**Background**

Warehouse staff still push parts bins by hand trolley between the shelves and the packing benches. The operator wants a self-driving transport robot with one open deck that works among people, needs no guide track and recharges itself. Staff load it by hand and give orders at a touch screen.

**Goals**

- Carry 120 kg, including a 600 x 400 mm bin, on a deck no higher than 300 mm.
- Drive at 1.1 m/s or more. Laden, pull away at 0.5 m/s² on a 4 % ramp.
- Cross 5 mm sills, local humps of 12 mm and dips of 8 mm without losing drive.
- Turn round on the spot within a 1.1 m circle.
- Stop within 0.5 m from full speed, laden.
- Work an 8 hour shift, driving half of the time and loaded one way.
- When stopped, let one person push it aside, laden, with 200 N at most.

**Constraints**

- At most 950 mm long, 700 mm wide, 900 mm high and 100 kg empty.
- Indoor floors, dusty and mopped wet, at 5 to 40 °C.
- ISO 3691-4 for driverless trucks, with an emergency stop.
- The site's floor docks have two sprung contacts, 188 mm apart, which rise to 25 mm and give 15 A at 48 V.
- The fleet's touch screen is 350 x 180 mm, with a VESA 75 mount. Its middle must be at least 650 mm above the floor, and people lean on it with up to 200 N.
- 200 robots a year, at a works cost of 8,000 euros or less each.

The designer's answer:

**What the floor and the load ask**

I size the drive at the brief's limits: 100 kg of robot and 120 kg of load. A 4 % ramp takes 220 x 9.81 x 0.04 = 86 N. Rolling at 2 % takes 43 N, and 0.5 m/s² takes 110 N. That makes 239 N, or 9.6 N m at each of two wheels of 160 mm.

The turning circle settles where those wheels go. A tricycle that pivots about an axle near the rear, 290 mm behind the middle, swings its front corners through a circle of about 1.5 m. With the two drive wheels at mid-length, the furthest point is a front corner bumper, 480 mm from the centre, so the circle is 961 mm.

**Keeping grip at any load**

Drive wheels in the middle of a rigid frame hang free as soon as the casters stand on a rise. Sprung drive wheels are the usual answer, but a spring presses equally hard at any load. I want about 980 N on the tyres when laden, and the empty robot weighs only about 890 N, so such springs would lift it off its casters.

I put each drive wheel and a front caster on a rocker instead. The pivot lies 105 mm ahead of the axle and 185 mm behind the caster's swivel. The two pivots carry 264/395 = 67 % of a centred payload, and the tyres take 185/290 = 64 % of that, so about 43 % of the payload presses on them, counting each caster at its swivel. With some 480 N when empty, they reach about 980 N laden. There are no springs to buy or set, which also serves the cost.

The rocker swings from -4 to +3 degrees, enough for a hump of about 13 mm or a dip of about 10 mm under a drive wheel. A 12 mm shoulder screw in an arc-shaped slot of the frame web ends the swing.

**The drive**

A 200 W servo motor gives 0.64 N m at 3,000 rpm. Through 20:1 at 90 % that is 11.5 N m and 1.26 m/s. A ratio of 16:1 would give 9.2 N m, too little for the ramp; 25:1 would give 1.0 m/s, too slow.

Motor, brake and encoder are 134 mm long, and the arm's inner face is only 142 mm from the centre line. An in-line gearbox doesn't fit between, so a right-angle reducer turns the motor lengthwise.

The reducer shouldn't carry the wheel. A 20 mm C45 axle runs in two 6204 bearings, 25 mm between centres, in an aluminium housing. The wheel's middle overhangs the outer bearing by 40.5 mm. At 490 N the axle bends with 20 N m, about 25 MPa, and the outer bearing carries 490 x 65.5/25 = 1.3 kN. C45 bears some 250 MPa of alternating bending, about half that under a pressed ring, and a 6204 carries about 6.5 kN at rest, so both leave room for knocks. The hubs are turned aluminium with a moulded polyurethane tread, the only mould this robot pays for.

**Frame, deck and shell**

The floor of the frame is a 4.8 mm steel plate, 28 mm above the ground and notched for wheels and casters. Six uprights of 25 mm square tube carry two long and three cross members. At the rear, folded seats pass the casters' load straight into the uprights. Outside each rocker a cheek leads the pin's load up to the long member. The pin holes are reamed in line after welding, so that welding distortion can't turn the wheels out of parallel.

The deck is 474 x 664 mm, of 2.7 mm steel on five 20 mm tubes and two bearers of 40 x 20 mm. If half the payload stands on the middle of one rib, it sees 590 x 0.36/4 = 53 N m, about 91 MPa of the 235 at which S235 yields. The deck drops between four lugs, and four set screws hold it, so it lifts off for service.

For the shell I weigh moulded plastic against sheet steel. At 200 a year and 8,000 euros a robot, a mould for an 820 mm body is hard to pay back, and every later change to an opening would cost again. Laser-cut, bent and welded steel needs no mould. It asks for flat faces, single bends and plain corner radii of 90 mm, and that is how the body looks. Frame and shell are powder-coated after welding.

The screen needs a mast. A folded channel of 150 x 70 mm holds it, tilted 30 degrees, and hides its leads. A 200 N push at the screen's middle makes 200 x 0.522 = 104 N m at the foot. The front two of its four M8 screws, 85 mm from its rear edge, take about 0.6 kN each, little beside an M8's proof load of some 20 kN.

**Seeing and stopping**

A safety lidar looks out through a slot round the front, 127 to 168 mm above the floor. A 3D sensor sits behind the front opening, and a small scanner looks astern under the skirt. It reaches only 1.1 m, so reversing is held to 0.3 m/s. Contact edges wrap the front corners, and a steel stay behind the skirt backs each.

An obstacle in a scanner's field ramps the drives down at 2.5 m/s². Two stop buttons and the corner edges take the torque off and close the spring brakes. One button is on the rear panel. Someone in front would have to reach past over 0.8 m of robot to it, so the other is on the front of the mast, 540 mm above the floor.

**Power and leads**

The dock fixes 48 V, so I take a 20 Ah pack, 960 Wh. Two nickel-plated copper pads lie 188 mm apart, 21.5 mm above the floor. A diode keeps them dead away from the dock. Motor leads arch across to their drives, which takes up the rockers' swing. Most leads from the rear run through saddles beside the battery, and the leads of the screen and the front stop button run inside the mast. A capped M8 socket on the rear panel takes a portable 24 V supply when the pack is flat; a diode on the control board keeps its pins dead otherwise. Hoods over the drive wheels keep the tyres' spray off the electrics.

**Putting it together**

The frame is welded, reamed and coated. The rockers come in from the front, then bearings, gearmotors and wheels; the casters bolt on from below. Floor units, the electronics plate, sensors and mast follow. The shell is lowered over the screen through its service opening and takes eleven screws. Battery and deck go in last. To change the battery, I back out four set screws, lift the deck, undo the strap and unplug the pack.

**Check against the brief**

- Payload: to be tested. Deck, axles and bearings hold 120 kg by calculation; the rockers and the welded frame need a load test.
- Deck: met, its top is at 258 mm and takes the bin.
- Speed and ramp: met by calculation, 1.26 m/s, and 11.5 N m against 9.6.
- 5 mm sill: to be tested. The rear casters, with about 550 N on them, ask 317 N, and rolling adds 30 N. That is 13.9 N m a wheel, and the drive wheels need about 14.4 N m each to climb it themselves. Both are above the rated torque but below the 34 N m peak. At a friction of 0.5 the tyres hold 490 N.
- Humps and dips: the swing allows them; to be tested. The frame stands on two pivots and two fixed rear casters, so on a twisted floor one rear caster can lift. The centre of mass lies far enough forward to keep both rockers loaded.
- Turning circle: met, 961 mm.
- Stopping: 1.26²/(2 x 2.5) = 0.32 m plus reaction; to be tested, above all on wet floors. 211 kg x 2.5 = 528 N takes a friction of about 0.54 at the tyres. Below about 0.34 even an instant reaction overruns 0.5 m, and wet polyurethane can hold less. Before release the wet grip and the reaction time, at most 0.14 s, must be known, and a grippier tread or a speed nearer 1.1 m/s chosen to suit.
- Shift: to be tested. The electronics draw about 70 W of the 108 W that 90 % of the pack gives over 8 hours. That leaves little for driving, so calls at the dock are the reserve. Rolling averages 19 W at the tyres; losses, starts and brakes have yet to be added, and a larger pack fitted if the calls don't cover them.
- Pushing aside: to be tested, with a charged pack and with a flat one. Rolling takes 43 N, but the reducers' drag comes on top. The brakes need current to open, so without the rear socket a wholly flat robot would stand fast until it got some charge at its pads. The portable supply has yet to be added to the delivery. It feeds the control board, and with the key at push both brakes open. The 24 V side draws up to 2 A, and the socket carries 3 A.
- Size: met, 858 mm long with the key in, 606 mm wide over the bumpers, 809 mm high.
- Mass: my budget is 80 kg, but the pieces add up to about 91 kg. That is under 100 kg, to be weighed.
- Wet floors, dust and temperature: to be tested. The hoods, a fan filter and a lip round the service opening serve them.
- ISO 3691-4: to be tested. One stop button is within reach from the rear and one from the front. Neither scanner sees close beside the robot behind the front slot, where its corners swing out when it turns on the spot; side sensors must cover that.
- Dock: spacing met; contact to be tested.
- Screen: mount met, its middle at 720 mm; leaning to be tested.
- Volume and cost: not costed; parts and labour must be priced at 200 a year before release. Sheet steel without moulds, rockers without springs and bought casters and drives serve both.

The rail's top is only 19 mm above the deck. It stops a bin from sliding, not a tall load from tipping, so keeping tall loads on the deck is not met. A load that falls can hurt someone, so this rail stays for low bins and a second one must go above it, bolted on once the shell has cleared the screen. Its height has to be worked out for the tallest load in the hardest stop, and the operator has yet to name that load. Loading by hand gets harder.

Two points are open and not yet in the model that follows. They hold up its release:

- seeing people close beside the robot, behind the front slot

- keeping tall loads on the deck

design.py (build123d, millimetres) builds the pieces and their assembly, and ends with product, the parts list, where each made piece names the folder of its shop programs. Its other words: bodies: what moves as one, the first standing still; joins: how the copies of a body hold; joints: a tree, each at 0 in the pose drawn; stops: copies that meet at the end of a range; couples: gears, screws, belts and cables; rolls: how it runs on the floor; cables: drawn only; order: each copy with the way it comes from, and how far; show: about six seconds of the product at work; along: threaded on before the wire is fixed; carries: the load of its use; yearly: how many are made in a year; spec: the ratings, loads, sizes and flows of such a product; drives: what moves each axis; tools: tool points with their payload. Part 1 of 4:

FILE: design.py
"""Warehouse transport robot for 120 kg: two drive wheels, each on a rocker with a front caster, two rear casters, a railed deck and a screen on a mast.

The mast is at the front (+y), the switch panel at the rear (-y); the drive axle lies along x at y = 0.
"""

import math

from build123d import *


# Stock sheet and plate
T_COVER, T_SKIN, T_PANEL, T_TOP, T_BASE, T_FOOT, T_ARM = 1.21, 1.52, 1.9, 3.04, 4.76, 6.35, 7.94
CLEAR = {3: 3.4, 4: 4.5, 5: 5.5, 6: 6.6, 8: 9, 10: 11}  # clearance holes, ISO 273 medium
PITCH = {3: 0.5, 4: 0.7, 5: 0.8, 6: 1, 8: 1.25, 10: 1.5}  # ISO coarse threads
CLINCH = {3: (4.2, 6.3, 1.5), 4: (5.4, 7.9, 2)}  # self-clinching nuts: hole, body diameter, body height
RIVET_NUT = (6, 1, 9, 10, 4.5)  # blind rivet nut M4: hole, head height and diameter, body length, thread length
WELD_NUT = (10.5, 14, 6.5)  # DIN 929, M8: pilot, across flats, height
LEAD_IN = 0.5


def both(*spots):
    """Each spot and its mirror image across the centre line."""
    return [(side * x, *rest) for x, *rest in spots for side in (-1, 1)]


def corners(width, length, x=0, y=0):
    return [(x + u * width / 2, y + v * length / 2) for v in (-1, 1) for u in (-1, 1)]


def polar(circle, start, count=4):
    return [(circle / 2 * math.cos(a), circle / 2 * math.sin(a)) for k in range(count) for a in [math.radians(start + 360 * k / count)]]


# Shell
BODY_W, BODY_L, BODY_R = 580, 820, 90
SKIRT_Z, SHELL_TOP = 60, 220
LEDGE_Z = SHELL_TOP - T_PANEL
INNER_X, INNER_Y = BODY_W / 2 - T_SKIN, BODY_L / 2 - T_SKIN
SLOT_Y, SLOT_LOW, SLOT_HIGH = 228, 127, 168  # scanner slot, round the front
WINDOW_W, WINDOW_H, WINDOW_Z = 96, 50, 95  # for the 3D sensor
RECESS_Y, RECESS_HALF, RECESS_RUN, RECESS_X = -20, 148, 32, 270  # 45 degree recess in each side's upper edge
RECESS_DEEP = INNER_X - RECESS_X
SIDE_LIGHT_L, REAR_LIGHT_L, LIGHT_W, SIDE_LIGHT_Z = 260, 200, 10, 183
DIFFUSER_T, LIGHT_BAR_W, LIGHT_BAR_T = 2, 15, 7
BAY_HALF, BAY_TOP_HALF, BAY_SILL, BAY_KNEE = 146, 119, 133, 200  # rear recess with the switch panel
BAY_FACE_Y, BAY_TOP_Y = -392, -376
BAY_SLOPE = Vector(0, BAY_TOP_Y - BAY_FACE_Y, LEDGE_Z - BAY_KNEE)
BAY_SIDE = Vector(BAY_TOP_HALF - BAY_HALF, BAY_TOP_Y + INNER_Y, 0)
HATCH_HALF, HATCH_Y, HATCH_R, SEAL = 210, (-326, 268), 5, (6, 8)  # service opening under the deck, and the lip round it
LEDGE_SCREWS = both((270, -294), (270, 300), (252, -17), (85, -363), (172, 388)) + [(250, -365)]
REAR_BUMPER, BUMPER_LIP = (9, 0.5, 7), 1.5  # height, and how far it reaches out and in from the skirt's face
CORNER_BUMPER_H, CORNER_BUMPER_T = 22, 13
REAR_BUMPER_WRAP, CORNER_BUMPER_WRAP = 28, 86  # degrees round the corner

# Switch panel; its places are (x, z)
PANEL_W, PANEL_H, PANEL_Z = 244, 60, 165.5
PANEL_Y = BAY_FACE_Y - T_PANEL
PANEL_SCREWS = [(x, PANEL_Z + z) for x in (-112, 0, 112) for z in (-24, 24)]
GUARD_SCREWS, GUARD_GAP, GUARD_T = corners(208, 28, y=PANEL_Z), 50, 2
KEY_AT, STOP_AT, RESET_AT, METER_AT, AERIAL_AT, PUSH_AT = (-68, 163), (-27, 163), (12, 163), (60, 162), (92, 178), (-93, 172)
METER_W, METER_H = 48, 24

# Rail and deck
RAIL_D, RAIL_WALL, RAIL_R, RAIL_Z = 16, 2, 80, 269
RAIL_X, RAIL_REAR, RAIL_FRONT, RAIL_END = 260, -384, 362, 82
POST_D, POST_THREAD = 14, 14
POST_H = RAIL_Z - SHELL_TOP
END_POSTS = both((156, RAIL_REAR), (138, RAIL_FRONT), (92, RAIL_FRONT))
SIDE_POSTS = both((RAIL_X, -252), (RAIL_X, 252)) + [(RAIL_X, 132)]
DECK_W, DECK_Y, DECK_R, T_DECK = 474, (-358, 306), 55, 2.66
BEARER_W, BEARER_H, BEARER_WALL, BEARER_R, BEARER_X, BEARER_Y = 20, 40, 3, 4.5, 190, (-320, 262)
RIB, RIB_WALL, RIB_R, RIB_YS = 20, 1.5, 3, (-215, -125, -35, 105, 240)  # the wide bays lie over the cables' arches

# Welded frame
BASE_Z, BASE_HALF, BASE_Y = 28, 255, (-368, 380)
BASE_TOP = BASE_Z + T_BASE
CASTER_X, CASTER_Y, CASTER_H, CASTER_D, CASTER_W, CASTER_TRAIL = 205, 290, 100, 75, 30, 30
CASTER_PLATE, CASTER_HOLES = (77, 67, 2.5), corners(61.5, 51.5)
SEAT_IN, SEAT_OUT = 77, 50  # from the swivel axis to the seat's walls and to its free edges
CASTER_ROOM = SEAT_IN - T_BASE  # the base plate ends flush with the inside of the seat's walls, clear of the rear caster's swing
SPINE_HALF, WING_Y = CASTER_X - CASTER_ROOM, (CASTER_ROOM - CASTER_Y, 215)
TUBE, TUBE_WALL, TUBE_R = 25, 2.5, 4
FRAME_TOP = LEDGE_Z - T_TOP
FRAME_LOW = FRAME_TOP - TUBE
LONG_X, LONG_END, CROSS_YS = 230, 365, (-315, -35, 240)
UPRIGHT_X, UPRIGHT_Y = CASTER_X - SEAT_IN - TUBE / 2, CASTER_Y - SEAT_IN - TUBE / 2  # against the seats' walls, so that the load passes the base plate by
CROSS_HALF = LONG_X - TUBE / 2
UPRIGHTS = both((LONG_X, UPRIGHT_Y), (LONG_X, -UPRIGHT_Y), (UPRIGHT_X, CROSS_YS[0]))
DECK_Z = FRAME_TOP + BEARER_H
LUG_W, LUG_H, LUG_PLAY, LUG_BEVEL, LUG_YS = 18, 32, 1, 3, (CROSS_YS[0] + 4, CROSS_YS[2])
LUG_X, LUG_HOLE_Z, DECK_SCREW_L = BEARER_X + BEARER_W / 2 + LUG_PLAY, BEARER_H / 2, 25
BEARER_HOLE = 9  # takes up the scatter between the welded deck and the welded frame
WALL_Y, WALL_SEAM, WALL_SCREW_Z = UPRIGHT_Y + TUBE / 2 + RIVET_NUT[1], 148, 139  # back wall of the scanner slot
LINER_Z, LINER_GAP = SLOT_LOW - T_SKIN, 4  # the shell is lowered past the slot's floor and roof
BACKING_GAP = 2  # from the skirt to the webs and stays that back its front
STAY_IN_X, STAY_IN_Y, STAY_IN_R, STAY_ROOT_R = 275, 382, 72, 25  # the inner edge of each corner stay, clear of the front caster's swing
HOOD_X, HOOD_HALF, HOOD_TOP = 194, 88, 175  # the guard over each drive wheel

# Mast and screen
MAST_W, MAST_BACK, MAST_FRONT, MAST_CHAMFER, MAST_LIP = 150, 310, 380, 18, 22
MAST_Z = FRAME_LOW + T_ARM + T_FOOT
NECK, KNEE, PEAK, SCREEN_TILT = (MAST_BACK, 611), (299, 648), (315, 758), 30  # the head's outline, (y, z)
HEAD_SLOPE = (MAST_FRONT - PEAK[0]) / math.sin(math.radians(SCREEN_TILT))
COVER_LOW, COVER_SCREWS = 240, both(*[(64, z) for z in (279, 425, 509, 593)])
GROMMET_Z, GROMMET_HOLE, GROMMET_BORE, HEAD_TONGUE = 612, 35, 28, 26  # the bore passes a moulded HDMI plug
FOOT_W, FOOT_Y, FOOT_SCREWS = 220, (285, 386), both((96, 300), (96, 370))
FOOT_WASHER_T = 1.6
MAST_STOP_AT = (38, 540)  # (x, z) of the front stop button, beside the screen's leads and above the shell's way over the mast
SCREEN_W, SCREEN_H, SCREEN_T, SCREEN_DOWN, BEZEL = 350, 180, 15, 64, 12  # SCREEN_DOWN: its middle, down the head's face
HUMP_W, HUMP_H, HUMP_T, CAMERA_BAR = 282, 146, 19, (176, 13, 14)
PANE, PANE_ROOM, PANE_BED = (SCREEN_W - 2 * BEZEL, SCREEN_H - 2 * BEZEL, 1.5), 1, 1
VESA = corners(75, 75)  # VESA MIS-D 75, M4
VENTS, VENT_PITCH = 15, 10

# Drive module. Its pieces lie along the axle, with z for the product's x and y for the product's y.
WHEEL_D, WHEEL_W, TRACK, HUB_D, HUB_DISH_D, HUB_DISH = 160, 45, 450, 146, 126, 18
AXLE_Z = WHEEL_D / 2
HUB_IN = TRACK / 2 - WHEEL_W / 2
RIM_GROOVE_W, RIM_GROOVE_D, RIM_GROOVES = 6, 142, (TRACK / 2 - 14, TRACK / 2 + 8)  # they key the tread to the hub
HUB_FACE = HUB_IN + WHEEL_W - HUB_DISH
AXLE_D, BEARING_D, BEARING_W, RACE_D = 20, 47, 14, 28.6  # bearing 6204
SPACER_L, SPACER_D = 11, 26
OUTER_BEARING = HUB_IN - SPACER_L - BEARING_W
INNER_BEARING = OUTER_BEARING - SPACER_L - BEARING_W
CLIP_AT, CLIP_GROOVE_D, CLIP_GROOVE_W = OUTER_BEARING + BEARING_W, 49.5, 1.85  # DIN 472, 47
ARM_OUT = INNER_BEARING - 3
ARM_IN = ARM_OUT - T_ARM
PILOT_D, PILOT_L, FLANGE_D, FLANGE_T, HOUSING_D, SHOULDER_D = 50, 3, 86, 10, 58, 41
HOUSING_END = CLIP_AT + 6
HOUSING_SCREWS, FLANGE_SCREWS = polar(72, 0), polar(70, 45)  # the second is the 60 mm servo flange
STUB_D, STUB_END, COLLAR_L, AXLE_END, AXLE_THREAD = 14, 115, 4, HUB_FACE - 1, 16
WHEEL_KEY, STUB_KEY = (6, 20, 3.5, HUB_IN + 13), (5, 20, 3, STUB_END + 14)  # DIN 6885 A: width, length, depth in the shaft, middle
HUB_KEYWAY, END_WASHER_D, LOCK_WASHER = 2.8, 32, (13.5, 8.7, 2.5)
SERVO, MOTOR_X, ADAPTER_Y, MOTOR_L, BRAKE_L, ENCODER_L, RATIO = 60, 57, 55, 78, 34, 22, 20
MOTOR_END = ADAPTER_Y + MOTOR_L + BRAKE_L + ENCODER_L

PIVOT_Y, PIVOT_Z, PIVOT_L, PIVOT_D, PIVOT_COLLAR, PIVOT_STEP, PIVOT_PLAY, PIN_D = 105, 58, 70, 28, 32, 13.44, 0.5, 16
PIVOT_X = ARM_OUT - PIVOT_STEP + PIVOT_L / 2
BUSH_D, BUSH_L, BUSH_FLANGE, BUSH_FLANGE_T, BUSH_GRIP = 22, 16, 28, 3, 0.04  # r7 in H7
FORK_HALF = PIVOT_L / 2 + BUSH_FLANGE_T + PIVOT_PLAY
WEB_X, CHEEK_X, CHEEK_W, CHEEK_TAB = PIVOT_X - FORK_HALF - T_TOP, PIVOT_X + FORK_HALF, 32, 20  # the inner faces of the two plates that hold the pin
PIN_X, PIN_CLIP = (WEB_X + CHEEK_X + T_ARM) / 2, (CHEEK_X + T_ARM - WEB_X) / 2 + 0.6
PIN_HALF, PIN_GROOVE_D, PIN_GROOVE_W = PIN_CLIP + 3.5, 15.2, 1.1  # DIN 471, 16
ARM_HUB, ARM_NOSE, ARM_TAB, CASTER_PAD_W, TAB_PLAY = 44, 30, 30, 70, 0.2
ARM_SWING = (-4, 3)
LIMIT_AT, LIMIT_D, LIMIT_L, LIMIT_PLAY = (CASTER_Y, CASTER_H - ARM_NOSE / 2), 12, 20, 1  # the shoulder screw that ends the swing, ISO 7379

# Battery, electronics and sensors
BATTERY, BATTERY_Y, BATTERY_PLAY = (210, 240, 150), -175, 1.5
PAD, PAD_STOCK, PAD_T, PAD_X, PAD_PRESS = 36, 9, 6, 80, 0.4  # foam, squeezed by a third
BATTERY_Z = BASE_TOP + T_PANEL
TRAY_HALF, TRAY_LIP, TRAY_LIP_HALF, TRAY_FLARE, STRAP_W = 126, 20, 95, (7, 14), 40
TRAY_SCREWS, STRAP_SCREWS = corners(234, 200, y=BATTERY_Y), both((118, BATTERY_Y))
PILLARS, PILLAR_L = both((184, 78), (184, 172)), 110
SHELF_Z, SHELF_HALF, SHELF_Y = BASE_TOP + PILLAR_L, 191, (-15, 185)
SHELF_TOP = SHELF_Z + T_TOP
COMPUTER, COMPUTER_AT = (108, 150, 45), (-119, 82)
BOARD, BOARD_R, BOARD_AT, BOARD_LIFT = (90, 150, 1.6), 3, (-9, 82), 8
BOARD_HOLES = both((40, -70), (40, 0), (40, 70))
BOARD_Z = SHELF_Z + BOARD_LIFT
CONVERTER, CONVERTERS_AT = (56, 66, 26), [(79, 150), (141, 150)]
DIN_X, DIN_Y, DIN_L, DIN_HAT, DIN_HIGH = 46, 48, 130, 35, 7.5  # top hat rail, EN 60715
DIN_SCREWS = [(DIN_X + 12, DIN_Y), (DIN_X + DIN_L - 12, DIN_Y)]
DIN_STOP = (6, [(46, 35)])
DIN_UNITS = {  # side by side between two end stops: the width, and each tier's length and height over the rail
    "Safety controller": (46, [(125, 26), (94, 46), (62, 86)]),
    "Terminal block": (36, [(90, 38), (40, 55)]),
    "Fuse holder": (36, [(82, 44), (45, 66)]),
}
DIN_WIDTHS = [width for width, _ in DIN_UNITS.values()]
DIN_XS = {name: DIN_X + DIN_STOP[0] + sum(DIN_WIDTHS[:k]) + DIN_WIDTHS[k] / 2 for k, name in enumerate(DIN_UNITS)}
DRIVE, DRIVES_AT = (96, 72, 30), both((62, 250))
RADIO, RADIO_AT, IMU, IMU_AT = (36, 80, 50), (0, 100), (36, 36, 14), (0, 0)
SPEAKER, SPEAKER_AT, FAN, FAN_PITCH, FAN_AT = (70, 70, 30), (-170, -150), (60, 60, 25), 50, (160, -150)
FAN_GUARD_T, FILTER_T = 0.8, 5
FAN_Z = BASE_TOP + FILTER_T
DIODE, DIODE_AT = (36, 70, 22), (212, -140)
REAR_SCANNER, REAR_SCANNER_AT, REAR_SCAN_Z = (116, 44, 36), (0, -342), 44  # it looks out under the skirt
UNIT_INSET = 8  # from a box's side to the M4 holes in its underside
EAR_INSET, EAR_T = 5.5, 3  # a box on the base plate is screwed from above, through its four recessed corners
CHARGERS, CHARGER_FLANGE, CHARGER_BOSS, CHARGER_SCREWS = both((94, -347)), (66, 32, 5), (40, 26, 9), both((27, 0))
CHARGE_PAD, CHARGE_PAD_SUNK = (34, 20, 6), 4
PAD_SLEEVE_BORE, PAD_SLEEVE_HEAD, PAD_SLEEVE_PROUD = 10, (14, 2), 0.3  # the sleeve stands proud of the pocket's floor, so the pad always seats on it
PAD_SLEEVE_D, PAD_SLEEVE_L = PAD_SLEEVE_BORE - 0.1, CHARGER_FLANGE[2] + CHARGER_BOSS[2] - CHARGE_PAD_SUNK + PAD_SLEEVE_PROUD
TERMINAL_T, SPRING_WASHER = 1, (9.2, 5.1, 1.2)  # under each pad's screw
LIDAR_Y, LIDAR, LIDAR_HEAD = 330, (60, 60, 45), (54, 39)
SENSOR_WALL, SENSOR_FOOT_Y, SENSOR_HALF, SENSOR_FOOT_HALF, SENSOR = 373, 287, 58, 69, (104, 27, 54)
SENSOR_HOOD_T = 6
LEVELLERS, LEVELLER_L, LEVELLER_PAD = both((44, LIDAR_Y + 22)) + [(0, LIDAR_Y - 36)], 25, 8
LIDAR_PLATE_Z = BASE_TOP + T_BASE + LEVELLER_L + LEVELLER_PAD
SENSOR_FEET, SENSOR_SCREWS = both((62, 298), (62, 350)), both((42, WINDOW_Z + 19), (42, WINDOW_Z - 7))
EDGE_SOCKET_AT, EDGE_SOCKET_HOLE, EDGE_SOCKET_FLANGE, EDGE_SOCKET_TAIL, EDGE_PLUG_L = (372, 48), 10.2, 3, 12, 28  # M8 connector in each web, under the skirt
SADDLE, SADDLE_WALL, LANE_X, LANE_Y, MAST_SADDLE_Z = (18, 32), 2, 150, -238, 430  # the saddles' opening, and their places

# Cable plugs: the connector that it is, its grams, and its nose and its grip as (width, depth, length) or (diameter, length)
PLUGS = {
    "Battery plug": ("XT90, 2 poles 45 A", 8, (20, 9, 10), (22, 11, 20)),
    "Power plug": ("XT60, 2 poles 30 A", 4, (14, 7, 8), (16, 8.5, 16)),
    "Converter plug": ("XT30, 2 poles 15 A", 1.2, (9, 4.5, 6), (10.5, 5.5, 10)),
    "Motor plug": ("Mini-Fit 4.2 mm, 6 poles 9 A", 2.5, (12.5, 8, 10), (14, 10, 10)),
    "Outlet plug": ("Mini-Fit 4.2 mm, 4 poles 9 A", 1.7, (8.5, 8, 10), (10, 10, 10)),
    "Supply plug": ("Mini-Fit 4.2 mm, 2 poles 9 A", 1, (4, 8, 10), (6, 10, 10)),
    "Torque-off plug": ("Micro-Fit 3 mm, 10 poles 5 A", 1.6, (15, 6, 7), (16, 8, 8)),
    "Encoder plug": ("Micro-Fit 3 mm, 8 poles 5 A", 1.3, (12, 6, 7), (13, 8, 8)),
    "Remote plug": ("Micro-Fit 3 mm, 6 poles 5 A", 1, (9, 6, 7), (10, 8, 8)),
    "Bus plug": ("Micro-Fit 3 mm, 4 poles 5 A", 0.7, (6, 6, 7), (7, 8, 8)),
    "Enable plug": ("JST XH, 2 poles 3 A", 0.3, (5.7, 4.2, 5), (7.3, 5.7, 3)),
    "Panel plug": ("spring clamp 3.5 mm, two rows, 10 poles", 5, (17.5, 8, 8), (19.5, 11, 12)),
    "Scanner plug": ("spring clamp 3.5 mm, two rows, 12 poles", 6, (21, 8, 8), (23, 11, 12)),
    "Input plug": ("spring clamp 3.5 mm, two rows, 18 poles", 9, (31.5, 8, 8), (33.5, 11, 12)),
    "Drive plug": ("spring clamp 3.5 mm, two rows, 16 poles", 8, (28, 8, 8), (30, 11, 12)),
    "Network plug": ("RJ45", 3, (11.7, 8, 14), (14, 12, 18)),
    "USB plug": ("USB A", 4, (12, 4.5, 12), (16, 8, 22)),
    "Video plug": ("HDMI A", 7, (14, 4.5, 9), (20, 11, 22)),
    "Serial plug": ("D-sub, 9 poles, with hood", 14, (17, 8, 6), (31, 15, 32)),
    "Barrel plug": ("DC barrel 5.5 x 2.5, 5 A", 3, (5.5, 10), (10, 22)),
    "Audio plug": ("audio jack 3.5 mm", 2, (3.5, 14), (8, 18)),
    "Aerial plug": ("SMA", 3, (4.6, 4), (8, 16)),
}
SOCKET_RIM, GLAND_D = 2, 10
# Ports on top of each unit, about its middle, with the plug that each takes; one without a plug is the gland of a fixed lead
PORTS = {
    "Battery": {"power": (80, 95, "Battery plug"), "charge": (40, 95, "Power plug"), "CAN": (-10, 95, "Bus plug"), "remote": (0, -102, "Remote plug")},
    "Computer": {"lidar": (42, 64, "Network plug"), "sensor": (22, 64, "USB plug"), "video": (0, 64, "Video plug"), "touch": (-22, 64, "USB plug"), "radio": (-42, 64, "Network plug"),
                 "supply": (40, -64, "Barrel plug"), "board": (4, -64, "Serial plug"), "audio": (-38, -64, "Audio plug")},
    "Converter 24 V": {"in": (14, -22, "Converter plug"), "out": (-14, 22, "Supply plug")},
    "Converter 12 V": {"in": (14, -22, "Converter plug"), "out": (-14, 22, "Outlet plug"), "enable": (-14, -22, "Enable plug"), "screen": (14, 22, "Outlet plug")},
    "Servo drive": {"motor": (-14, 26, "Motor plug"), "encoder": (14, 26, "Encoder plug"), "power": (37, 2, "Power plug"), "CAN": (-38, 12, "Bus plug"), "safety": (-37, -12, "Torque-off plug")},
    "Radio": {"net": (0, 18, "Network plug"), "aerial": (0, -22, "Aerial plug")},
    "Inertial sensor": {"bus": (0, 0, None)},
    "Loudspeaker": {"audio": (0, 20, None)},
    "Charge diode": {"in": (0, -16, None), "out": (0, 16, None)},
    "Rear scanner": {"safety": (30, 0, None)},
    "Safety controller": {"panel": (0, -39, "Panel plug"), "scanners": (0, -55, "Scanner plug"), "inputs": (0, 39, "Input plug"), "drives": (0, 55, "Drive plug")},
}
# The terminal block's ways, which clamp the leads' ferrules, and the height over the rail of the fuse switch's screw clamps, one at each end
BLOCK_WAYS, FUSE_CLAMP_Z = {"in": (8, -33), "24 V": (-13, -33), "12 V": (-4, -33), "left": (-9, 33), "right": (9, 33)}, 22
# Headers of the control board, about its middle
HEADERS = {"supply": (30, 52), "wake": (30, 34), "safety": (30, -20), "fan": (30, -48), "right light": (16, -64), "rear light": (0, -64), "left light": (-16, -64),
           "battery": (-30, -48), "inertial": (-30, -22), "computer": (-30, 20), "left drive": (-14, 64), "right drive": (10, 64), "push socket": (-30, -64)}
HEADER_H, LIDAR_SOCKETS, SENSOR_LEAD = 7, both((12, 14)), (-42, WINDOW_Z + 6)

UP, DOWN = (Align.CENTER, Align.CENTER, Align.MIN), (Align.CENTER, Align.CENTER, Align.MAX)
CUT, KEEP = Mode.SUBTRACT, Mode.INTERSECT


# ---------------------------------------------------------------- features that many pieces share


def level(z):
    return Plane.XY.offset(z)


def facing_rear(y):
    """The upright plane at y, with (x, z) as its coordinates and its normal toward -y."""
    return Plane.XZ.offset(-y)


def block(x, y, z, mode=Mode.ADD):
    """A block between two faces each in x, y and z."""
    with Locations(tuple(sum(pair) / 2 for pair in (x, y, z))):
        Box(*(abs(b - a) for a, b in (x, y, z)), mode=mode)


def bores(plane, spots, d, depth):
    """Holes that go into the plane, against its normal."""
    with Locations(*[plane.location * Pos(*spot) for spot in spots]):
        Cylinder(d / 2, depth, align=DOWN, mode=CUT)


def rounded(width, ys, radius, mode=Mode.ADD):
    """A rounded rectangle on the centre line, between two values of y."""
    with Locations((0, sum(ys) / 2)):
        RectangleRounded(width, ys[1] - ys[0], radius, mode=mode)


def outline(points, mode=Mode.ADD):
    """A polygon through the points, whichever way they run."""
    points = list(points)
    area = sum(a[0] * b[1] - b[0] * a[1] for a, b in zip(points, points[1:] + points[:1]))
    Polygon(*(points if area > 0 else points[::-1]), align=None, mode=mode)


def mirrored(half):
    """A whole outline from its right half."""
    return list(half) + [(-x, y) for x, y in reversed(half)]


def offset_line(points, by):
    """The line that runs beside these points, on their left."""
    ways = [(Vector(b) - Vector(a)).normalized() for a, b in zip(points, points[1:])]
    left = [Vector(-w.Y, w.X) for w in ways]
    return [Vector(p) + (m + n) * (by / (1 + m.dot(n))) for p, m, n in zip(points, left[:1] + left, left + left[-1:])]


def folded(plane, points, thickness, radius=None):
    """The section of a bent sheet: one face follows the points, the metal lies on their left, and each bend has the inner radius."""
    radius, far = radius or thickness, offset_line(points, thickness)
    lefts = [(Vector(b) - Vector(a)).cross(Vector(c) - Vector(b)).Z > 0 for a, b, c in zip(points, points[1:], points[2:])]
    with BuildSketch(plane) as section:
        with BuildLine():
            FilletPolyline(*points, radius=[radius + thickness * left for left in lefts])
            FilletPolyline(*far, radius=[radius + thickness * (not left) for left in lefts])
            Line(points[0], far[0])
            Line(points[-1], far[-1])
        make_face()
    return section.sketch


def turned(profile):
    """A piece turned about z from its profile of (radius, z)."""
    with BuildPart() as piece:
        with BuildSketch(Plane.XZ):
            outline(profile)
        revolve(axis=Axis.Z)
    return piece.part


def sleeve(outside, bore, length, c=0.3):
    """The profile of a plain ring with broken edges."""
    r, b = outside / 2, bore / 2
    return [(b + c, 0), (r - c, 0), (r, c), (r, length - c), (r - c, length), (b + c, length), (b, length - c), (b, c)]


def box_tube(width, height, wall, radius, length):
    """A sawn length of hollow section, along z."""
    with BuildPart() as tube:
        with BuildSketch():
            RectangleRounded(width, height, radius)
            RectangleRounded(width - 2 * wall, height - 2 * wall, radius - wall, mode=CUT)
        extrude(amount=length)
    return tube.part


def unit_screws(size, at=(0, 0), inset=UNIT_INSET):
    """The four M4 holes of a boxed unit that stands at this place."""
    return corners(size[0] - 2 * inset, size[1] - 2 * inset, *at)


# ---------------------------------------------------------------- shell


def make_skirt():
    """One strip, rolled round the four corners; its seam is welded and ground on the right side, where both bands have their full height."""
    with BuildPart() as skirt:
        with BuildSketch(level(LEDGE_Z)):
            RectangleRounded(BODY_W, BODY_L, BODY_R)
            RectangleRounded(2 * INNER_X, 2 * INNER_Y, BODY_R - T_SKIN, mode=CUT)
        extrude(amount=SKIRT_Z - CORNER_BUMPER_H - LEDGE_Z)
        with BuildSketch(level(SKIRT_Z)):  # a tongue stays under each front corner, and backs the safety edge
            Rectangle(2 * BODY_W, 2 * BODY_L)
            with Locations(*CORNERS):
                outline([(0, 0), (2 * BODY_R, 0), *polar(4 * BODY_R, CORNER_BUMPER_WRAP, 1)], CUT)
        extrude(amount=-CORNER_BUMPER_H, mode=CUT)
        block((-BODY_W, BODY_W), (SLOT_Y, BODY_L), (SLOT_LOW, SLOT_HIGH), CUT)
        block((-BAY_HALF, BAY_HALF), (-BODY_L, 0), (BAY_SILL, SHELL_TOP), CUT)
        with BuildSketch(Plane.YZ):
            with Locations((RECESS_Y, LEDGE_Z)):
                outline(mirrored([(RECESS_HALF + RECESS_RUN, 0), (RECESS_HALF, -RECESS_DEEP)]))
            with Locations((RECESS_Y, SIDE_LIGHT_Z)):
                SlotOverall(SIDE_LIGHT_L, LIGHT_W)
        extrude(amount=BODY_W, both=True, mode=CUT)
        with BuildSketch(facing_rear(BODY_L / 2)):
            with Locations((0, WINDOW_Z)):
                RectangleRounded(WINDOW_W, WINDOW_H, 4)
        extrude(amount=T_SKIN, mode=CUT)
    return skirt.part


def make_ledge():
    with BuildPart() as ledge:
        with BuildSketch(level(LEDGE_Z)):
            RectangleRounded(BODY_W, BODY_L, BODY_R)
            notch = [(BODY_W, RECESS_HALF + RECESS_RUN), (INNER_X, RECESS_HALF + RECESS_RUN), (RECESS_X, RECESS_HALF)]
            for side in (-1, 1):
                outline([(side * x, RECESS_Y + y) for x, y in notch] + [(side * x, RECESS_Y - y) for x, y in notch[::-1]], CUT)
            outline(mirrored([(BAY_HALF, -BODY_L), (BAY_HALF, -INNER_Y), (BAY_TOP_HALF, BAY_TOP_Y)]), CUT)
            rounded(2 * HATCH_HALF, HATCH_Y, HATCH_R, CUT)
            half, front = MAST_W / 2 + 4, MAST_FRONT + 4  # the mast stands free of the shell
            outline(mirrored([(half, 0), (half, front - MAST_CHAMFER), (half - MAST_CHAMFER, front)]), CUT)
        extrude(amount=T_PANEL)
        bores(level(SHELL_TOP), LEDGE_SCREWS, CLEAR[4], T_PANEL)
        bores(level(SHELL_TOP), END_POSTS + SIDE_POSTS, CLEAR[6], T_PANEL)
    return ledge.part


def make_hatch_seal():
    """A lip round the service opening, from one side of the mast to the other, which keeps spills on the ledge out."""
    width, high = SEAL
    with BuildPart() as seal:
        with BuildSketch(level(SHELL_TOP)):
            rounded(2 * (HATCH_HALF + width), (HATCH_Y[0] - width, HATCH_Y[1] + width), HATCH_R + width)
            rounded(2 * HATCH_HALF, HATCH_Y, HATCH_R, CUT)
            rounded(MAST_W + 8, (0, MAST_FRONT), 1, CUT)
        extrude(amount=high)
    return seal.part


def make_side_recess():
    """A strip whose two pointed ends fold out to meet the skirt. It shows its +z face."""
    half_w, tip = RECESS_DEEP * math.sin(math.radians(45)), RECESS_HALF + RECESS_RUN
    with BuildPart() as recess:
        extrude(folded(Plane.XZ, mirrored([(tip - 2, half_w * (1 - 2 / RECESS_RUN)), (RECESS_HALF, 0)]), T_SKIN), amount=half_w, both=True)
        with BuildSketch():
            outline(mirrored([(RECESS_HALF + 1, 0.2 - half_w), (tip - 1, -0.2), (tip - 1, 0.2), (RECESS_HALF + 1, half_w - 0.2)]))
        extrude(amount=2 * half_w, both=True, mode=KEEP)
    return recess.part


REAR_LIGHT = Plane(Vector(0, BAY_FACE_Y, BAY_KNEE) + BAY_SLOPE / 2, (1, 0, 0), Vector(1, 0, 0).cross(BAY_SLOPE))


def make_panel_surround():
    """Sill, back and sloping head of the rear recess."""
    with BuildPart() as surround:
        section = [(BAY_TOP_Y, LEDGE_Z), (BAY_FACE_Y, BAY_KNEE), (BAY_FACE_Y, BAY_SILL), (-INNER_Y, BAY_SILL)]
        extrude(folded(Plane.YZ, section, T_SKIN), amount=BAY_HALF + 3, both=True)
        with BuildSketch(facing_rear(BAY_FACE_Y)):
            with Locations((0, PANEL_Z)):
                RectangleRounded(217, 37, 2)
        extrude(amount=-T_SKIN, mode=CUT)
        bores(facing_rear(BAY_FACE_Y), PANEL_SCREWS, CLINCH[3][0], T_SKIN)
        with BuildSketch(REAR_LIGHT):
            SlotOverall(REAR_LIGHT_L, LIGHT_W)
        extrude(amount=-T_SKIN, mode=CUT)
    return surround.part


def make_panel_cheek():
    """The splayed side of the rear recess."""
    way = BAY_SIDE.normalized()
    back, top = ((y + INNER_Y + T_SKIN * way.X) / way.Y for y in (BAY_FACE_Y, BAY_TOP_Y))
    with BuildPart() as cheek:
        with BuildSketch():
            outline([(0, BAY_SILL), (back - 2, BAY_SILL), (back, BAY_SILL + 2), (back, BAY_KNEE), (top - 1.5, LEDGE_Z - 1.2), (top - 1.5, LEDGE_Z), (0, LEDGE_Z)])
        extrude(amount=T_SKIN)
    return cheek.part


def make_diffuser(length):
    with BuildPart() as diffuser:
        with BuildSketch():
            SlotOverall(length - 0.6, LIGHT_W - 0.6)
        extrude(amount=DIFFUSER_T)
    return diffuser.part


def make_side_diffuser():
    return make_diffuser(SIDE_LIGHT_L)


def make_rear_diffuser():
    return make_diffuser(REAR_LIGHT_L)


def make_switch_panel():
    front = facing_rear(PANEL_Y)
    with BuildPart() as panel:
        with BuildSketch(front):
            with Locations((0, PANEL_Z)):
                RectangleRounded(PANEL_W, PANEL_H, 3)
            with Locations(KEY_AT):  # IEC 60947-5-1 hole with its notch
                Circle(22.3 / 2, mode=CUT)
                Rectangle(12.95, 3.2, align=(Align.MAX, Align.CENTER), mode=CUT)
            with Locations(METER_AT):
                Rectangle(METER_W - 3, METER_H - 3, mode=CUT)
        extrude(amount=-T_PANEL)
        bores(front, [STOP_AT, RESET_AT], 16.2, T_PANEL)
        bores(front, [AERIAL_AT], 6.5, T_PANEL)
        bores(front, [PUSH_AT], EDGE_SOCKET_HOLE, T_PANEL)
        bores(front, PANEL_SCREWS + GUARD_SCREWS, CLEAR[3], T_PANEL)
    return panel.part


def make_terminal_guard():
    """Keeps hands and the battery off the switches' terminals."""
    front = facing_rear(BAY_FACE_Y + GUARD_GAP)
    with BuildPart() as guard:
        with BuildSketch(front):
            with Locations((0, PANEL_Z)):
                RectangleRounded(216, 36, 4)
        extrude(amount=-GUARD_T)
        bores(front, GUARD_SCREWS, CLEAR[3], GUARD_T)
        bores(front, [KEY_AT, STOP_AT, RESET_AT, METER_AT, (AERIAL_AT[0], AERIAL_AT[1] - 2)], 10, GUARD_T)  # for the leads
    return guard.part


# ---------------------------------------------------------------- rail and deck


def make_rail():
    half = [(RAIL_END, RAIL_FRONT), (RAIL_X, RAIL_FRONT), (RAIL_X, RAIL_REAR)]
    with BuildPart() as rail:
        with BuildLine(level(RAIL_Z)) as path:
            FilletPolyline(*mirrored(half), radius=RAIL_R)
        with BuildSketch(Plane((RAIL_END, RAIL_FRONT, RAIL_Z), z_dir=(1, 0, 0))):
            Circle(RAIL_D / 2)
            Circle(RAIL_D / 2 - RAIL_WALL, mode=CUT)
        sweep(path=path.line)
    return rail.part


POST_L = POST_H - 5  # the cope's horns end in flats
POST_DRILLED = POST_THREAD + 4


def make_rail_post():
    """Tapped M6 from below, and coped along x for the rail."""
    r = POST_D / 2
    with BuildPart() as post:
        add(turned([(3, 0), (r - 0.3, 0), (r, 0.3), (r, POST_L), (0, POST_L), (0, POST_DRILLED + 1.5), (2.5, POST_DRILLED), (2.5, POST_THREAD), (3, POST_THREAD)]))
        with Locations((0, 0, POST_H)):
            Cylinder(RAIL_D / 2, 2 * POST_D, rotation=(0, 90, 0), mode=CUT)
    return post.part


def make_deck_plate():
    """Takes a 600 x 400 bin."""
    with BuildPart() as deck:
        with BuildSketch(level(DECK_Z)):
            rounded(DECK_W, DECK_Y, DECK_R)
        extrude(amount=T_DECK)
    return deck.part


def make_deck_bearer():
    """The deck screws pass through its outer wall and press on its inner one, tightened to 1.5 N m. Turned over, it serves on either side."""
    with BuildPart() as bearer:
        add(box_tube(BEARER_W, BEARER_H, BEARER_WALL, BEARER_R, BEARER_Y[1] - BEARER_Y[0]))
        bores(Plane.YZ.offset(BEARER_W / 2), [(0, BEARER_Y[1] - y) for y in LUG_YS], BEARER_HOLE, BEARER_WALL)
    return bearer.part


def make_deck_end():
    """Closes the room under the deck at the rear."""
    return box_tube(BEARER_W, BEARER_H, BEARER_WALL, BEARER_R, 2 * BEARER_X - BEARER_W)


def make_deck_rib():
    return box_tube(RIB, RIB, RIB_WALL, RIB_R, 2 * BEARER_X - BEARER_W)


# ---------------------------------------------------------------- mast

SCREEN_UP = Vector(0, -math.sin(math.radians(SCREEN_TILT)), math.cos(math.radians(SCREEN_TILT)))
HEAD_FACE = Plane(Vector(0, *PEAK), (-1, 0, 0), Vector(-1, 0, 0).cross(SCREEN_UP))
SCREEN = HEAD_FACE.shift_origin(HEAD_FACE.origin - SCREEN_UP * SCREEN_DOWN)
HEAD_LINE = [(PEAK[0] - 3.1, PEAK[1] - 1), KNEE, (MAST_BACK + T_COVER, NECK[1]), (MAST_BACK + T_COVER, NECK[1] - HEAD_TONGUE)]


def under_screen_plate(y):
    """The height at y of the face on which the screen plate lies."""
    return PEAK[1] - (y - PEAK[0]) / math.tan(math.radians(SCREEN_TILT)) - T_TOP / math.sin(math.radians(SCREEN_TILT))


def make_mast_column():
    """A channel with chamfered front corners and two lips. Its sides rise into the wedge of the head."""
    half, back, shoulder, top = MAST_W / 2, MAST_BACK + T_COVER, MAST_FRONT - MAST_CHAMFER, PEAK[1]
    peak, knee, neck, _ = offset_line(HEAD_LINE, T_COVER + 0.2)
    lip_top, chin, side_end = NECK[1] - 6, under_screen_plate(MAST_FRONT), shoulder - 3
    with BuildPart() as column:
        section = mirrored([(half - MAST_LIP, back), (half, back), (half, shoulder), (half - MAST_CHAMFER, MAST_FRONT)])
        extrude(folded(level(MAST_Z), section, T_PANEL), amount=top - MAST_Z, dir=(0, 0, 1))
        block((-half, half), (back, side_end), (lip_top, top), CUT)  # the lips end under the neck
        block((-half, half), (side_end, MAST_FRONT), (under_screen_plate(shoulder + 2), top), CUT)
        block((MAST_CHAMFER - half + 2, half - MAST_CHAMFER - 2), (MAST_FRONT - 4, MAST_FRONT), (chin, top), CUT)
        for side in (-1, 1):
            along, run = Vector(-side, 1).normalized(), MAST_CHAMFER * math.sqrt(2)
            with BuildSketch(Plane((side * half, shoulder, 0), along, along.cross(Vector(0, 0, 1)))):  # the chamfer's top follows the screen plate
                outline([(3, under_screen_plate(shoulder + 3 * along.Y)), (run - 3, under_screen_plate(MAST_FRONT - 3 * along.Y)), (run - 3, chin), (run + 3, chin), (run + 3, top), (3, top)])
            extrude(amount=2 * T_PANEL, both=True, mode=CUT)
            with BuildSketch(Plane.YZ.offset(side * half)):  # cheek of the head
                ridge = peak.X + 0.5
                outline([(back + 2 * T_PANEL + 1, lip_top), (side_end, lip_top), (side_end, under_screen_plate(side_end)), (ridge, under_screen_plate(ridge)),
                         (knee.X, knee.Y), (neck.X, neck.Y), (neck.X, lip_top + 2), (back + 2 * T_PANEL + 1, lip_top + 2)])
            extrude(amount=-side * T_PANEL)
        bores(facing_rear(back), COVER_SCREWS, CLINCH[4][0], T_PANEL)
        bores(facing_rear(MAST_FRONT - T_PANEL), [(0, GROMMET_Z)], GROMMET_HOLE, T_PANEL)
        bores(facing_rear(MAST_FRONT - T_PANEL), [MAST_STOP_AT], 16.2, T_PANEL)
    return column.part


def make_mast_cover():
    """Closes the cable duct."""
    with BuildPart() as cover:
        block((-MAST_W / 2, MAST_W / 2), (MAST_BACK, MAST_BACK + T_COVER), (COVER_LOW, NECK[1] - 1.5))
        bores(facing_rear(MAST_BACK), COVER_SCREWS, CLEAR[4], T_COVER)
    return cover.part


def make_mast_head():
    """The back of the wedge. Its tongue is spot welded behind the cover, and the two come off together for the screen's screws."""
    with BuildPart() as head:
        extrude(folded(Plane.YZ, HEAD_LINE, T_COVER), amount=MAST_W / 2, both=True)
        for side in (-1, 1):
            block((side * (MAST_W / 2 - MAST_LIP - 4), side * MAST_W), (0, MAST_FRONT), (0, NECK[1] - 2), CUT)
    return head.part


def make_screen_plate():
    half, clipped = MAST_W / 2, MAST_CHAMFER / math.sin(math.radians(SCREEN_TILT))
    with BuildPart() as plate:
        with BuildSketch():
            with Locations((0, SCREEN_DOWN)):
                outline(mirrored([(half - MAST_CHAMFER, -HEAD_SLOPE - 2), (half, clipped - HEAD_SLOPE - 2), (half, -1.5)]))
        extrude(amount=-T_TOP)
        bores(Plane.XY, VESA, CLEAR[4], T_TOP)
    return plate.part


def make_mast_foot():
    with BuildPart() as foot:
        with BuildSketch(level(MAST_Z)):
            rounded(FOOT_W, FOOT_Y, 8)
        extrude(amount=-T_FOOT)
        bores(level(MAST_Z), FOOT_SCREWS, CLEAR[8], T_FOOT)
    return foot.part


# ---------------------------------------------------------------- frame

FLOOR_BOXES = {"Servo drive-1": (DRIVE, DRIVES_AT[0]), "Servo drive-2": (DRIVE, DRIVES_AT[1]), "Radio-1": (RADIO, RADIO_AT), "Inertial sensor-1": (IMU, IMU_AT),
               "Loudspeaker-1": (SPEAKER, SPEAKER_AT), "Charge diode-1": (DIODE, DIODE_AT), "Rear scanner-1": (REAR_SCANNER, REAR_SCANNER_AT)}
FLOOR_UNIT_SCREWS = [spot for size, at in FLOOR_BOXES.values() for spot in unit_screws(size, at, EAR_INSET)]
CHARGER_SPOTS = [(x + u, y + v) for x, y in CHARGERS for u, v in CHARGER_SCREWS]
FAN_SCREWS = corners(FAN_PITCH, FAN_PITCH, *FAN_AT)


def make_base_plate():
    """A spine with four wings; the notches between them clear the casters and wheels."""
    wheel_x, wheel_y, (rear, front) = HOOD_X + 3, HOOD_HALF - 3, WING_Y
    top = level(BASE_TOP)
    with BuildPart() as base:
        with BuildSketch(level(BASE_Z)) as plan:
            outline(mirrored([(SPINE_HALF, BASE_Y[0]), (SPINE_HALF, rear), (BASE_HALF, rear), (BASE_HALF, -wheel_y), (wheel_x, -wheel_y), (wheel_x, wheel_y),
                              (BASE_HALF, wheel_y), (BASE_HALF, front), (WEB_X, front), (WEB_X, BASE_Y[1])]))
            fillet(plan.vertices(), 5)
            with Locations(*both(((ARM_IN + ARM_OUT + FLANGE_T) / 2, 29))):  # the arm and the bearing housing's flange dip into it
                RectangleRounded(T_ARM + FLANGE_T + 8, 118, 5, mode=CUT)
            with Locations(*both((CHEEK_X + T_ARM / 2, PIVOT_Y))):
                Rectangle(T_ARM + TAB_PLAY, CHEEK_TAB + TAB_PLAY, mode=CUT)
            with Locations(*CHARGERS):
                RectangleRounded(CHARGER_BOSS[0] + 1, CHARGER_BOSS[1] + 1, 4, mode=CUT)
            with Locations((0, BATTERY_Y)):  # the battery tray closes it
                RectangleRounded(BATTERY[0] - 30, BATTERY[1] - 40, 20, mode=CUT)
            with Locations(FAN_AT, SPEAKER_AT):  # grilles
                with GridLocations(1, 11, 1, 4):
                    SlotOverall(38, 6, mode=CUT)
        extrude(amount=T_BASE)
        bores(top, LEVELLERS, CLEAR[6], T_BASE)
        bores(top, TRAY_SCREWS + STRAP_SCREWS + PILLARS, 5, T_BASE)
        bores(top, FLOOR_UNIT_SCREWS + SENSOR_FEET + CHARGER_SPOTS + FAN_SCREWS, 4, T_BASE)
    return base.part


def make_pivot_cheek():
    """Holds the outer end of a rocker's pin, and passes its load up to the long member. It is drawn in (y, z), about the pin's y."""
    with BuildPart() as cheek:
        with BuildSketch():
            outline(mirrored([(CHEEK_TAB / 2, BASE_Z), (CHEEK_TAB / 2, BASE_TOP), (CHEEK_W / 2, BASE_TOP), (CHEEK_W / 2, FRAME_TOP - 6)]))
        extrude(amount=T_ARM)
        with Locations((0, PIVOT_Z, T_ARM)):
            CounterSinkHole(PIN_D / 2, PIN_D / 2 + 1, counter_sink_angle=90)
    return cheek.part


def make_frame_web():
    """Holds the inner end of a rocker's pin and ends its swing; it also carries the slot floor and backs the skirt's front.

    It stands on the base plate's wing and lies against the edge of its spine. It is drawn in (y, z).
    """
    start, step, nose, shoulder = PIVOT_Y - 25, WING_Y[1] + 7, INNER_Y - BACKING_GAP, PIVOT_Z + 22
    reach = Vector(LIMIT_AT) - Vector(PIVOT_Y, PIVOT_Z)
    spare = math.degrees(LIMIT_PLAY / reach.length)
    with BuildPart() as web:
        with BuildSketch():
            outline([(start, BASE_TOP), (step, BASE_TOP), (step, BASE_Z), (BASE_Y[1], BASE_Z), (nose, SKIRT_Z), (nose, LINER_Z - 12), (nose - 6, LINER_Z),
                     (step, LINER_Z), (PIVOT_Y + 25, shoulder), (start, shoulder)])
            first = math.degrees(math.atan2(reach.Y, reach.X)) + ARM_SWING[0] + spare
            SlotArc(CenterArc((PIVOT_Y, PIVOT_Z), reach.length, first, ARM_SWING[1] - ARM_SWING[0] - 2 * spare, mode=Mode.PRIVATE), LIMIT_D + 2 * LIMIT_PLAY, mode=CUT)
        extrude(amount=T_TOP)
        bores(level(T_TOP), [(PIVOT_Y, PIVOT_Z)], PIN_D, T_TOP)
        bores(level(T_TOP), [EDGE_SOCKET_AT], EDGE_SOCKET_HOLE, T_TOP)
    return web.part


def make_corner_stay():
    """Backs the skirt's front corner, and passes a push on the safety edge to a frame web and an upright. Turned over, it serves on either side."""
    web, upright, rear, front = WEB_X + T_TOP, LONG_X + TUBE / 2, UPRIGHT_Y - TUBE / 2, UPRIGHT_Y + TUBE / 2
    with BuildPart() as stay:
        with BuildSketch() as plan:
            outline([(web, BODY_L), (web, STAY_IN_Y), (STAY_IN_X, STAY_IN_Y), (STAY_IN_X, front), (upright, front), (upright, rear), (BODY_W, rear), (BODY_W, BODY_L)])
            fillet(plan.vertices().sort_by_distance((STAY_IN_X, STAY_IN_Y, 0))[0], STAY_IN_R)
            fillet(plan.vertices().sort_by_distance((STAY_IN_X, front, 0))[0], STAY_ROOT_R)
            RectangleRounded(2 * (INNER_X - BACKING_GAP), 2 * (INNER_Y - BACKING_GAP), BODY_R - T_SKIN - BACKING_GAP, mode=KEEP)
        extrude(amount=T_TOP)
    return stay.part


def make_wheel_guard():
    """A hood with three walls, which keeps the tyre's spray out of the electrics. The bearing housing passes through the inner wall."""
    start, half, opening = HOOD_X + 3 * T_COVER, HOOD_HALF - 3 * T_COVER, FLANGE_D + 6
    with BuildPart() as guard:
        extrude(folded(Plane.YZ.offset(start), mirrored([(HOOD_HALF, BASE_TOP), (HOOD_HALF, HOOD_TOP)]), T_COVER), amount=BASE_HALF - start, dir=(1, 0, 0))
        extrude(folded(Plane.XZ, [(start, HOOD_TOP), (HOOD_X, HOOD_TOP), (HOOD_X, BASE_TOP)], T_COVER), amount=half, both=True)
        with BuildSketch(Plane.YZ.offset(HOOD_X)):
            SlotCenterToCenter(2 * AXLE_Z, opening, rotation=90)
        extrude(amount=T_COVER, mode=CUT)
    return guard.part


def make_caster_seat():
    """A table with two walls, about the swivel axis. It serves both rear corners, turned."""
    top, start = CASTER_H + T_BASE, -SEAT_IN + 3 * T_BASE
    with BuildPart() as seat:
        with BuildSketch(level(CASTER_H)):
            flat = -SEAT_IN + 2 * T_BASE
            outline([(start, flat), (SEAT_OUT, flat), (SEAT_OUT, SEAT_OUT - 12), (SEAT_OUT - 12, SEAT_OUT), (flat, SEAT_OUT), (flat, start), (start, start)])
        extrude(amount=T_BASE)
        for plane, way in ((Plane.YZ.offset(start), (1, 0, 0)), (facing_rear(start), (0, 1, 0))):
            extrude(folded(plane, [(start, top), (-SEAT_IN, top), (-SEAT_IN, BASE_TOP)], T_BASE), amount=SEAT_OUT - start, dir=way)
        bores(level(top), CASTER_HOLES, WELD_NUT[0], T_BASE)
    return seat.part


def make_upright():
    """The hole vents the tube for welding; in the front pair it takes a rivet nut for the slot floor."""
    with BuildPart() as upright:
        add(box_tube(TUBE, TUBE, TUBE_WALL, TUBE_R, FRAME_LOW - BASE_TOP))
        bores(Plane((0, TUBE / 2, WALL_SCREW_Z - BASE_TOP), z_dir=(0, 1, 0)), [(0, 0)], RIVET_NUT[0], TUBE_WALL)
    return upright.part


def make_long_member():
    return box_tube(TUBE, TUBE, TUBE_WALL, TUBE_R, LONG_END - CROSS_YS[0] + TUBE / 2)


def make_cross_member():
    return box_tube(TUBE, TUBE, TUBE_WALL, TUBE_R, 2 * CROSS_HALF)


def make_top_plate():
    """A rim on the frame into which the shell is screwed; it is open at the front for the mast."""
    with BuildPart() as plate:
        with BuildSketch(level(FRAME_TOP)):
            RectangleRounded(BODY_W - 16, BODY_L - 20, BODY_R - 8)
            rounded(2 * LONG_X - 10, (CROSS_YS[0] - 7, LONG_END + 5), 6, CUT)
            rounded(2 * 158, (0, BODY_L), 6, CUT)
            rounded(2 * 168, (-BODY_L, BAY_TOP_Y + 5), 6, CUT)
            with Locations(*both((BODY_W / 2 + 2, RECESS_Y))):
                RectangleRounded(60, 2 * (RECESS_HALF + RECESS_RUN + 6), 6, mode=CUT)
            with Locations(*SIDE_POSTS):  # for the posts' screw heads
                Circle(8, mode=CUT)
        extrude(amount=T_TOP)
        bores(level(LEDGE_Z), LEDGE_SCREWS, CLINCH[4][0], T_TOP)
    return plate.part


def make_mast_bracket():
    """Bridges the long members above the scan plane."""
    with BuildPart() as bracket:
        with BuildSketch(level(FRAME_LOW)):
            outline(mirrored([(CROSS_HALF, CROSS_YS[2] + TUBE / 2), (CROSS_HALF, LONG_END - 15), (FOOT_W / 2 + 10, FOOT_Y[1] + 4)]))
            with Locations(*both((160, 308))):
                RectangleRounded(70, 50, 12, mode=CUT)
            with Locations((0, 328)):
                RectangleRounded(120, 70, 12, mode=CUT)
        extrude(amount=T_ARM)
        bores(level(FRAME_LOW + T_ARM), FOOT_SCREWS, 8, T_ARM)
    return bracket.part

def make_deck_lug():
    """Tapped for a set screw; its top is bevelled on the inside, to lead the deck's bearer in."""
    with BuildPart() as lug:
        Box(LUG_W, LUG_H, T_FOOT, align=(Align.CENTER, Align.MIN, Align.MIN))
        chamfer(lug.edges().filter_by(Axis.X).group_by(Axis.Y)[-1].sort_by(Axis.Z)[0], LUG_BEVEL)
        bores(level(T_FOOT), [(0, LUG_HOLE_Z)], 6, T_FOOT)
    return lug.part


def slot_liner(section):
    """A plate with a flange at the back, which fills the front of the skirt."""
    with BuildPart() as liner:
        extrude(folded(Plane.YZ, section, T_SKIN), amount=INNER_X, both=True)
        with BuildSketch():
            RectangleRounded(2 * (INNER_X - LINER_GAP), 2 * (INNER_Y - LINER_GAP), BODY_R - T_SKIN - LINER_GAP)
        extrude(amount=SHELL_TOP, mode=KEEP)
    return liner.part


def make_slot_roof():
    with BuildPart() as roof:
        add(slot_liner([(INNER_Y, FRAME_LOW), (WALL_Y, FRAME_LOW), (WALL_Y, WALL_SEAM + 0.5)]))
        bores(level(FRAME_LOW), FOOT_SCREWS, 12, T_SKIN)  # for the tips of the mast's screws
    return roof.part


def make_slot_floor():
    with BuildPart() as floor:
        add(slot_liner([(WALL_Y, WALL_SEAM), (WALL_Y, LINER_Z), (INNER_Y, LINER_Z)]))
        bores(level(SLOT_LOW), [(0, LIDAR_Y)], LIDAR_HEAD[0] + 6, T_SKIN)
        bores(level(SLOT_LOW), LEVELLERS, 5, T_SKIN)  # for the key that levels the lidar
        bores(facing_rear(WALL_Y), both((LONG_X, WALL_SCREW_Z)), CLEAR[4], T_SKIN)
    return floor.part


# ---------------------------------------------------------------- drive module


ARM_PIVOT, ARM_LIMIT = (PIVOT_Y, PIVOT_Z - AXLE_Z), (LIMIT_AT[0], LIMIT_AT[1] - AXLE_Z)


def make_swing_arm():
    """The rocker's beam, drawn in (y, z) about the axle. Its bore centres the reducer on one face and the bearing housing on the other."""
    top, (near, far), tab = CASTER_H - AXLE_Z, (CASTER_Y - CASTER_PAD_W / 2, CASTER_Y + CASTER_PAD_W / 2), ARM_TAB / 2
    with BuildPart() as arm:
        with BuildSketch() as face:
            outline([(0, -ARM_HUB), (PIVOT_Y + 5, -ARM_HUB), (near, top - ARM_NOSE), (far, top - ARM_NOSE), (far, top), (CASTER_Y + tab, top),
                     (CASTER_Y + tab, top + T_ARM), (CASTER_Y - tab, top + T_ARM), (CASTER_Y - tab, top), (0, top)])
            Circle(ARM_HUB)
            fillet([v for v in face.vertices() if 0 < v.X <= near and abs(v.Y) > 1], 30)
        extrude(amount=T_ARM)
        bores(level(T_ARM), [(0, 0)], PILOT_D, T_ARM)
        bores(level(T_ARM), [ARM_PIVOT], PIVOT_D + 0.3, T_ARM)
        bores(level(T_ARM), [ARM_LIMIT], 10, T_ARM)
        bores(level(T_ARM), HOUSING_SCREWS, 6, T_ARM)
        bores(level(T_ARM), FLANGE_SCREWS, CLEAR[5], T_ARM)
    return arm.part


def make_caster_pad():
    """Tapped for a front caster's bolts, about the swivel axis. Its notch fits over the arm's tab."""
    inner, outer, half = ARM_IN - CASTER_X, CASTER_PLATE[0] / 2 + 2, CASTER_PAD_W / 2
    with BuildPart() as pad:
        with BuildSketch() as face:
            outline([(inner, -half), (outer, -half), (outer, half), (inner, half)])
            fillet(face.vertices().group_by(Axis.X)[-1], 6)
            with Locations((inner, 0)):
                Rectangle(2 * T_ARM, ARM_TAB + TAB_PLAY, mode=CUT)
            Circle(18, mode=CUT)
        extrude(amount=T_ARM)
        bores(level(T_ARM), CASTER_HOLES, 8, T_ARM)
    return pad.part


def make_pivot_tube():
    """Its shoulder stands against the arm; it is reamed H7 for the bushes after welding."""
    bore, seat, collar, c = BUSH_D / 2, PIVOT_D / 2, PIVOT_COLLAR / 2, LEAD_IN
    return turned([(bore + c, 0), (seat - c, 0), (seat, c), (seat, PIVOT_STEP), (collar, PIVOT_STEP), (collar, PIVOT_L - c), (collar - c, PIVOT_L),
                   (bore + c, PIVOT_L), (bore, PIVOT_L - c), (bore, c)])


PIN_FIT, PIN_CENTRE = PIN_D - 0.04, 1.5  # f7


def make_pivot_pin():
    r, groove = PIN_FIT / 2, PIN_GROOVE_D / 2
    end = [(r, PIN_CLIP), (groove, PIN_CLIP), (groove, PIN_CLIP + PIN_GROOVE_W), (r, PIN_CLIP + PIN_GROOVE_W), (r, PIN_HALF - LEAD_IN), (r - LEAD_IN, PIN_HALF)]
    centre_hole = [(PIN_CENTRE, PIN_HALF), (0, PIN_HALF - PIN_CENTRE)]
    return turned(end + centre_hole + [(0, -PIN_HALF)] + [(x, -z) for x, z in reversed(end)])


PILOT_FIT = PILOT_D - 0.04


def make_bearing_housing():
    """Both bearings lie in one H7 bore, between a shoulder and a circlip."""
    pilot, flange, body, bore, groove, c = PILOT_FIT / 2, FLANGE_D / 2, HOUSING_D / 2, BEARING_D / 2, CLIP_GROOVE_D / 2, LEAD_IN
    start, face = ARM_OUT - PILOT_L, ARM_OUT + FLANGE_T
    with BuildPart() as housing:
        add(turned([(SHOULDER_D / 2, start), (pilot - c, start), (pilot, start + c), (pilot, ARM_OUT), (flange, ARM_OUT), (flange, face - c), (flange - c, face), (body, face),
                    (body, HOUSING_END - c), (body - c, HOUSING_END), (bore + c, HOUSING_END), (bore, HOUSING_END - c), (bore, CLIP_AT + CLIP_GROOVE_W),
                    (groove, CLIP_AT + CLIP_GROOVE_W), (groove, CLIP_AT), (bore, CLIP_AT), (bore, INNER_BEARING), (SHOULDER_D / 2, INNER_BEARING)]))
        bores(level(face), HOUSING_SCREWS, CLEAR[6], FLANGE_T)
        bores(level(face), FLANGE_SCREWS, CLEAR[5], FLANGE_T)
    return housing.part


STUB_FIT, AXLE_FIT, HUB_SEAT, AXLE_DRILLED = STUB_D - 0.03, AXLE_D + 0.01, AXLE_D - 0.03, AXLE_THREAD + 4  # the bearing seats are k6


def make_axle():
    """The end screw draws collar, inner rings, spacers and hub together. Both keyseats face +x."""
    stub, seat, end, collar, c = STUB_FIT / 2, AXLE_FIT / 2, HUB_SEAT / 2, SPACER_D / 2, LEAD_IN
    with BuildPart() as axle:
        add(turned([(0, STUB_END), (stub - c, STUB_END), (stub, STUB_END + c), (stub, INNER_BEARING - COLLAR_L), (collar, INNER_BEARING - COLLAR_L), (collar, INNER_BEARING),
                    (seat, INNER_BEARING), (seat, CLIP_AT), (end, CLIP_AT + 2), (end, AXLE_END - c), (end - c, AXLE_END), (4, AXLE_END), (4, AXLE_END - AXLE_THREAD),
                    (3.4, AXLE_END - AXLE_THREAD), (3.4, AXLE_END - AXLE_DRILLED), (0, AXLE_END - AXLE_DRILLED - 2)]))
        for (width, length, depth, middle), d in ((WHEEL_KEY, AXLE_D), (STUB_KEY, STUB_D)):
            with BuildSketch(Plane.YZ.offset(d / 2 - depth)):
                with Locations((0, middle)):
                    SlotOverall(length, width, rotation=90)
            extrude(amount=depth + 1, mode=CUT)
    return axle.part


SPACER_BORE = AXLE_D + 0.2


def make_axle_spacer():
    return turned(sleeve(SPACER_D, SPACER_BORE, SPACER_L))


OUTER_SPACER_D, OUTER_SPACER_L = BEARING_D - 0.1, SPACER_L - 0.1


def make_bearing_spacer():
    """Between the two outer rings; it is the shorter spacer, so that the end screw doesn't load the balls."""
    return turned(sleeve(OUTER_SPACER_D, SHOULDER_D, OUTER_SPACER_L))
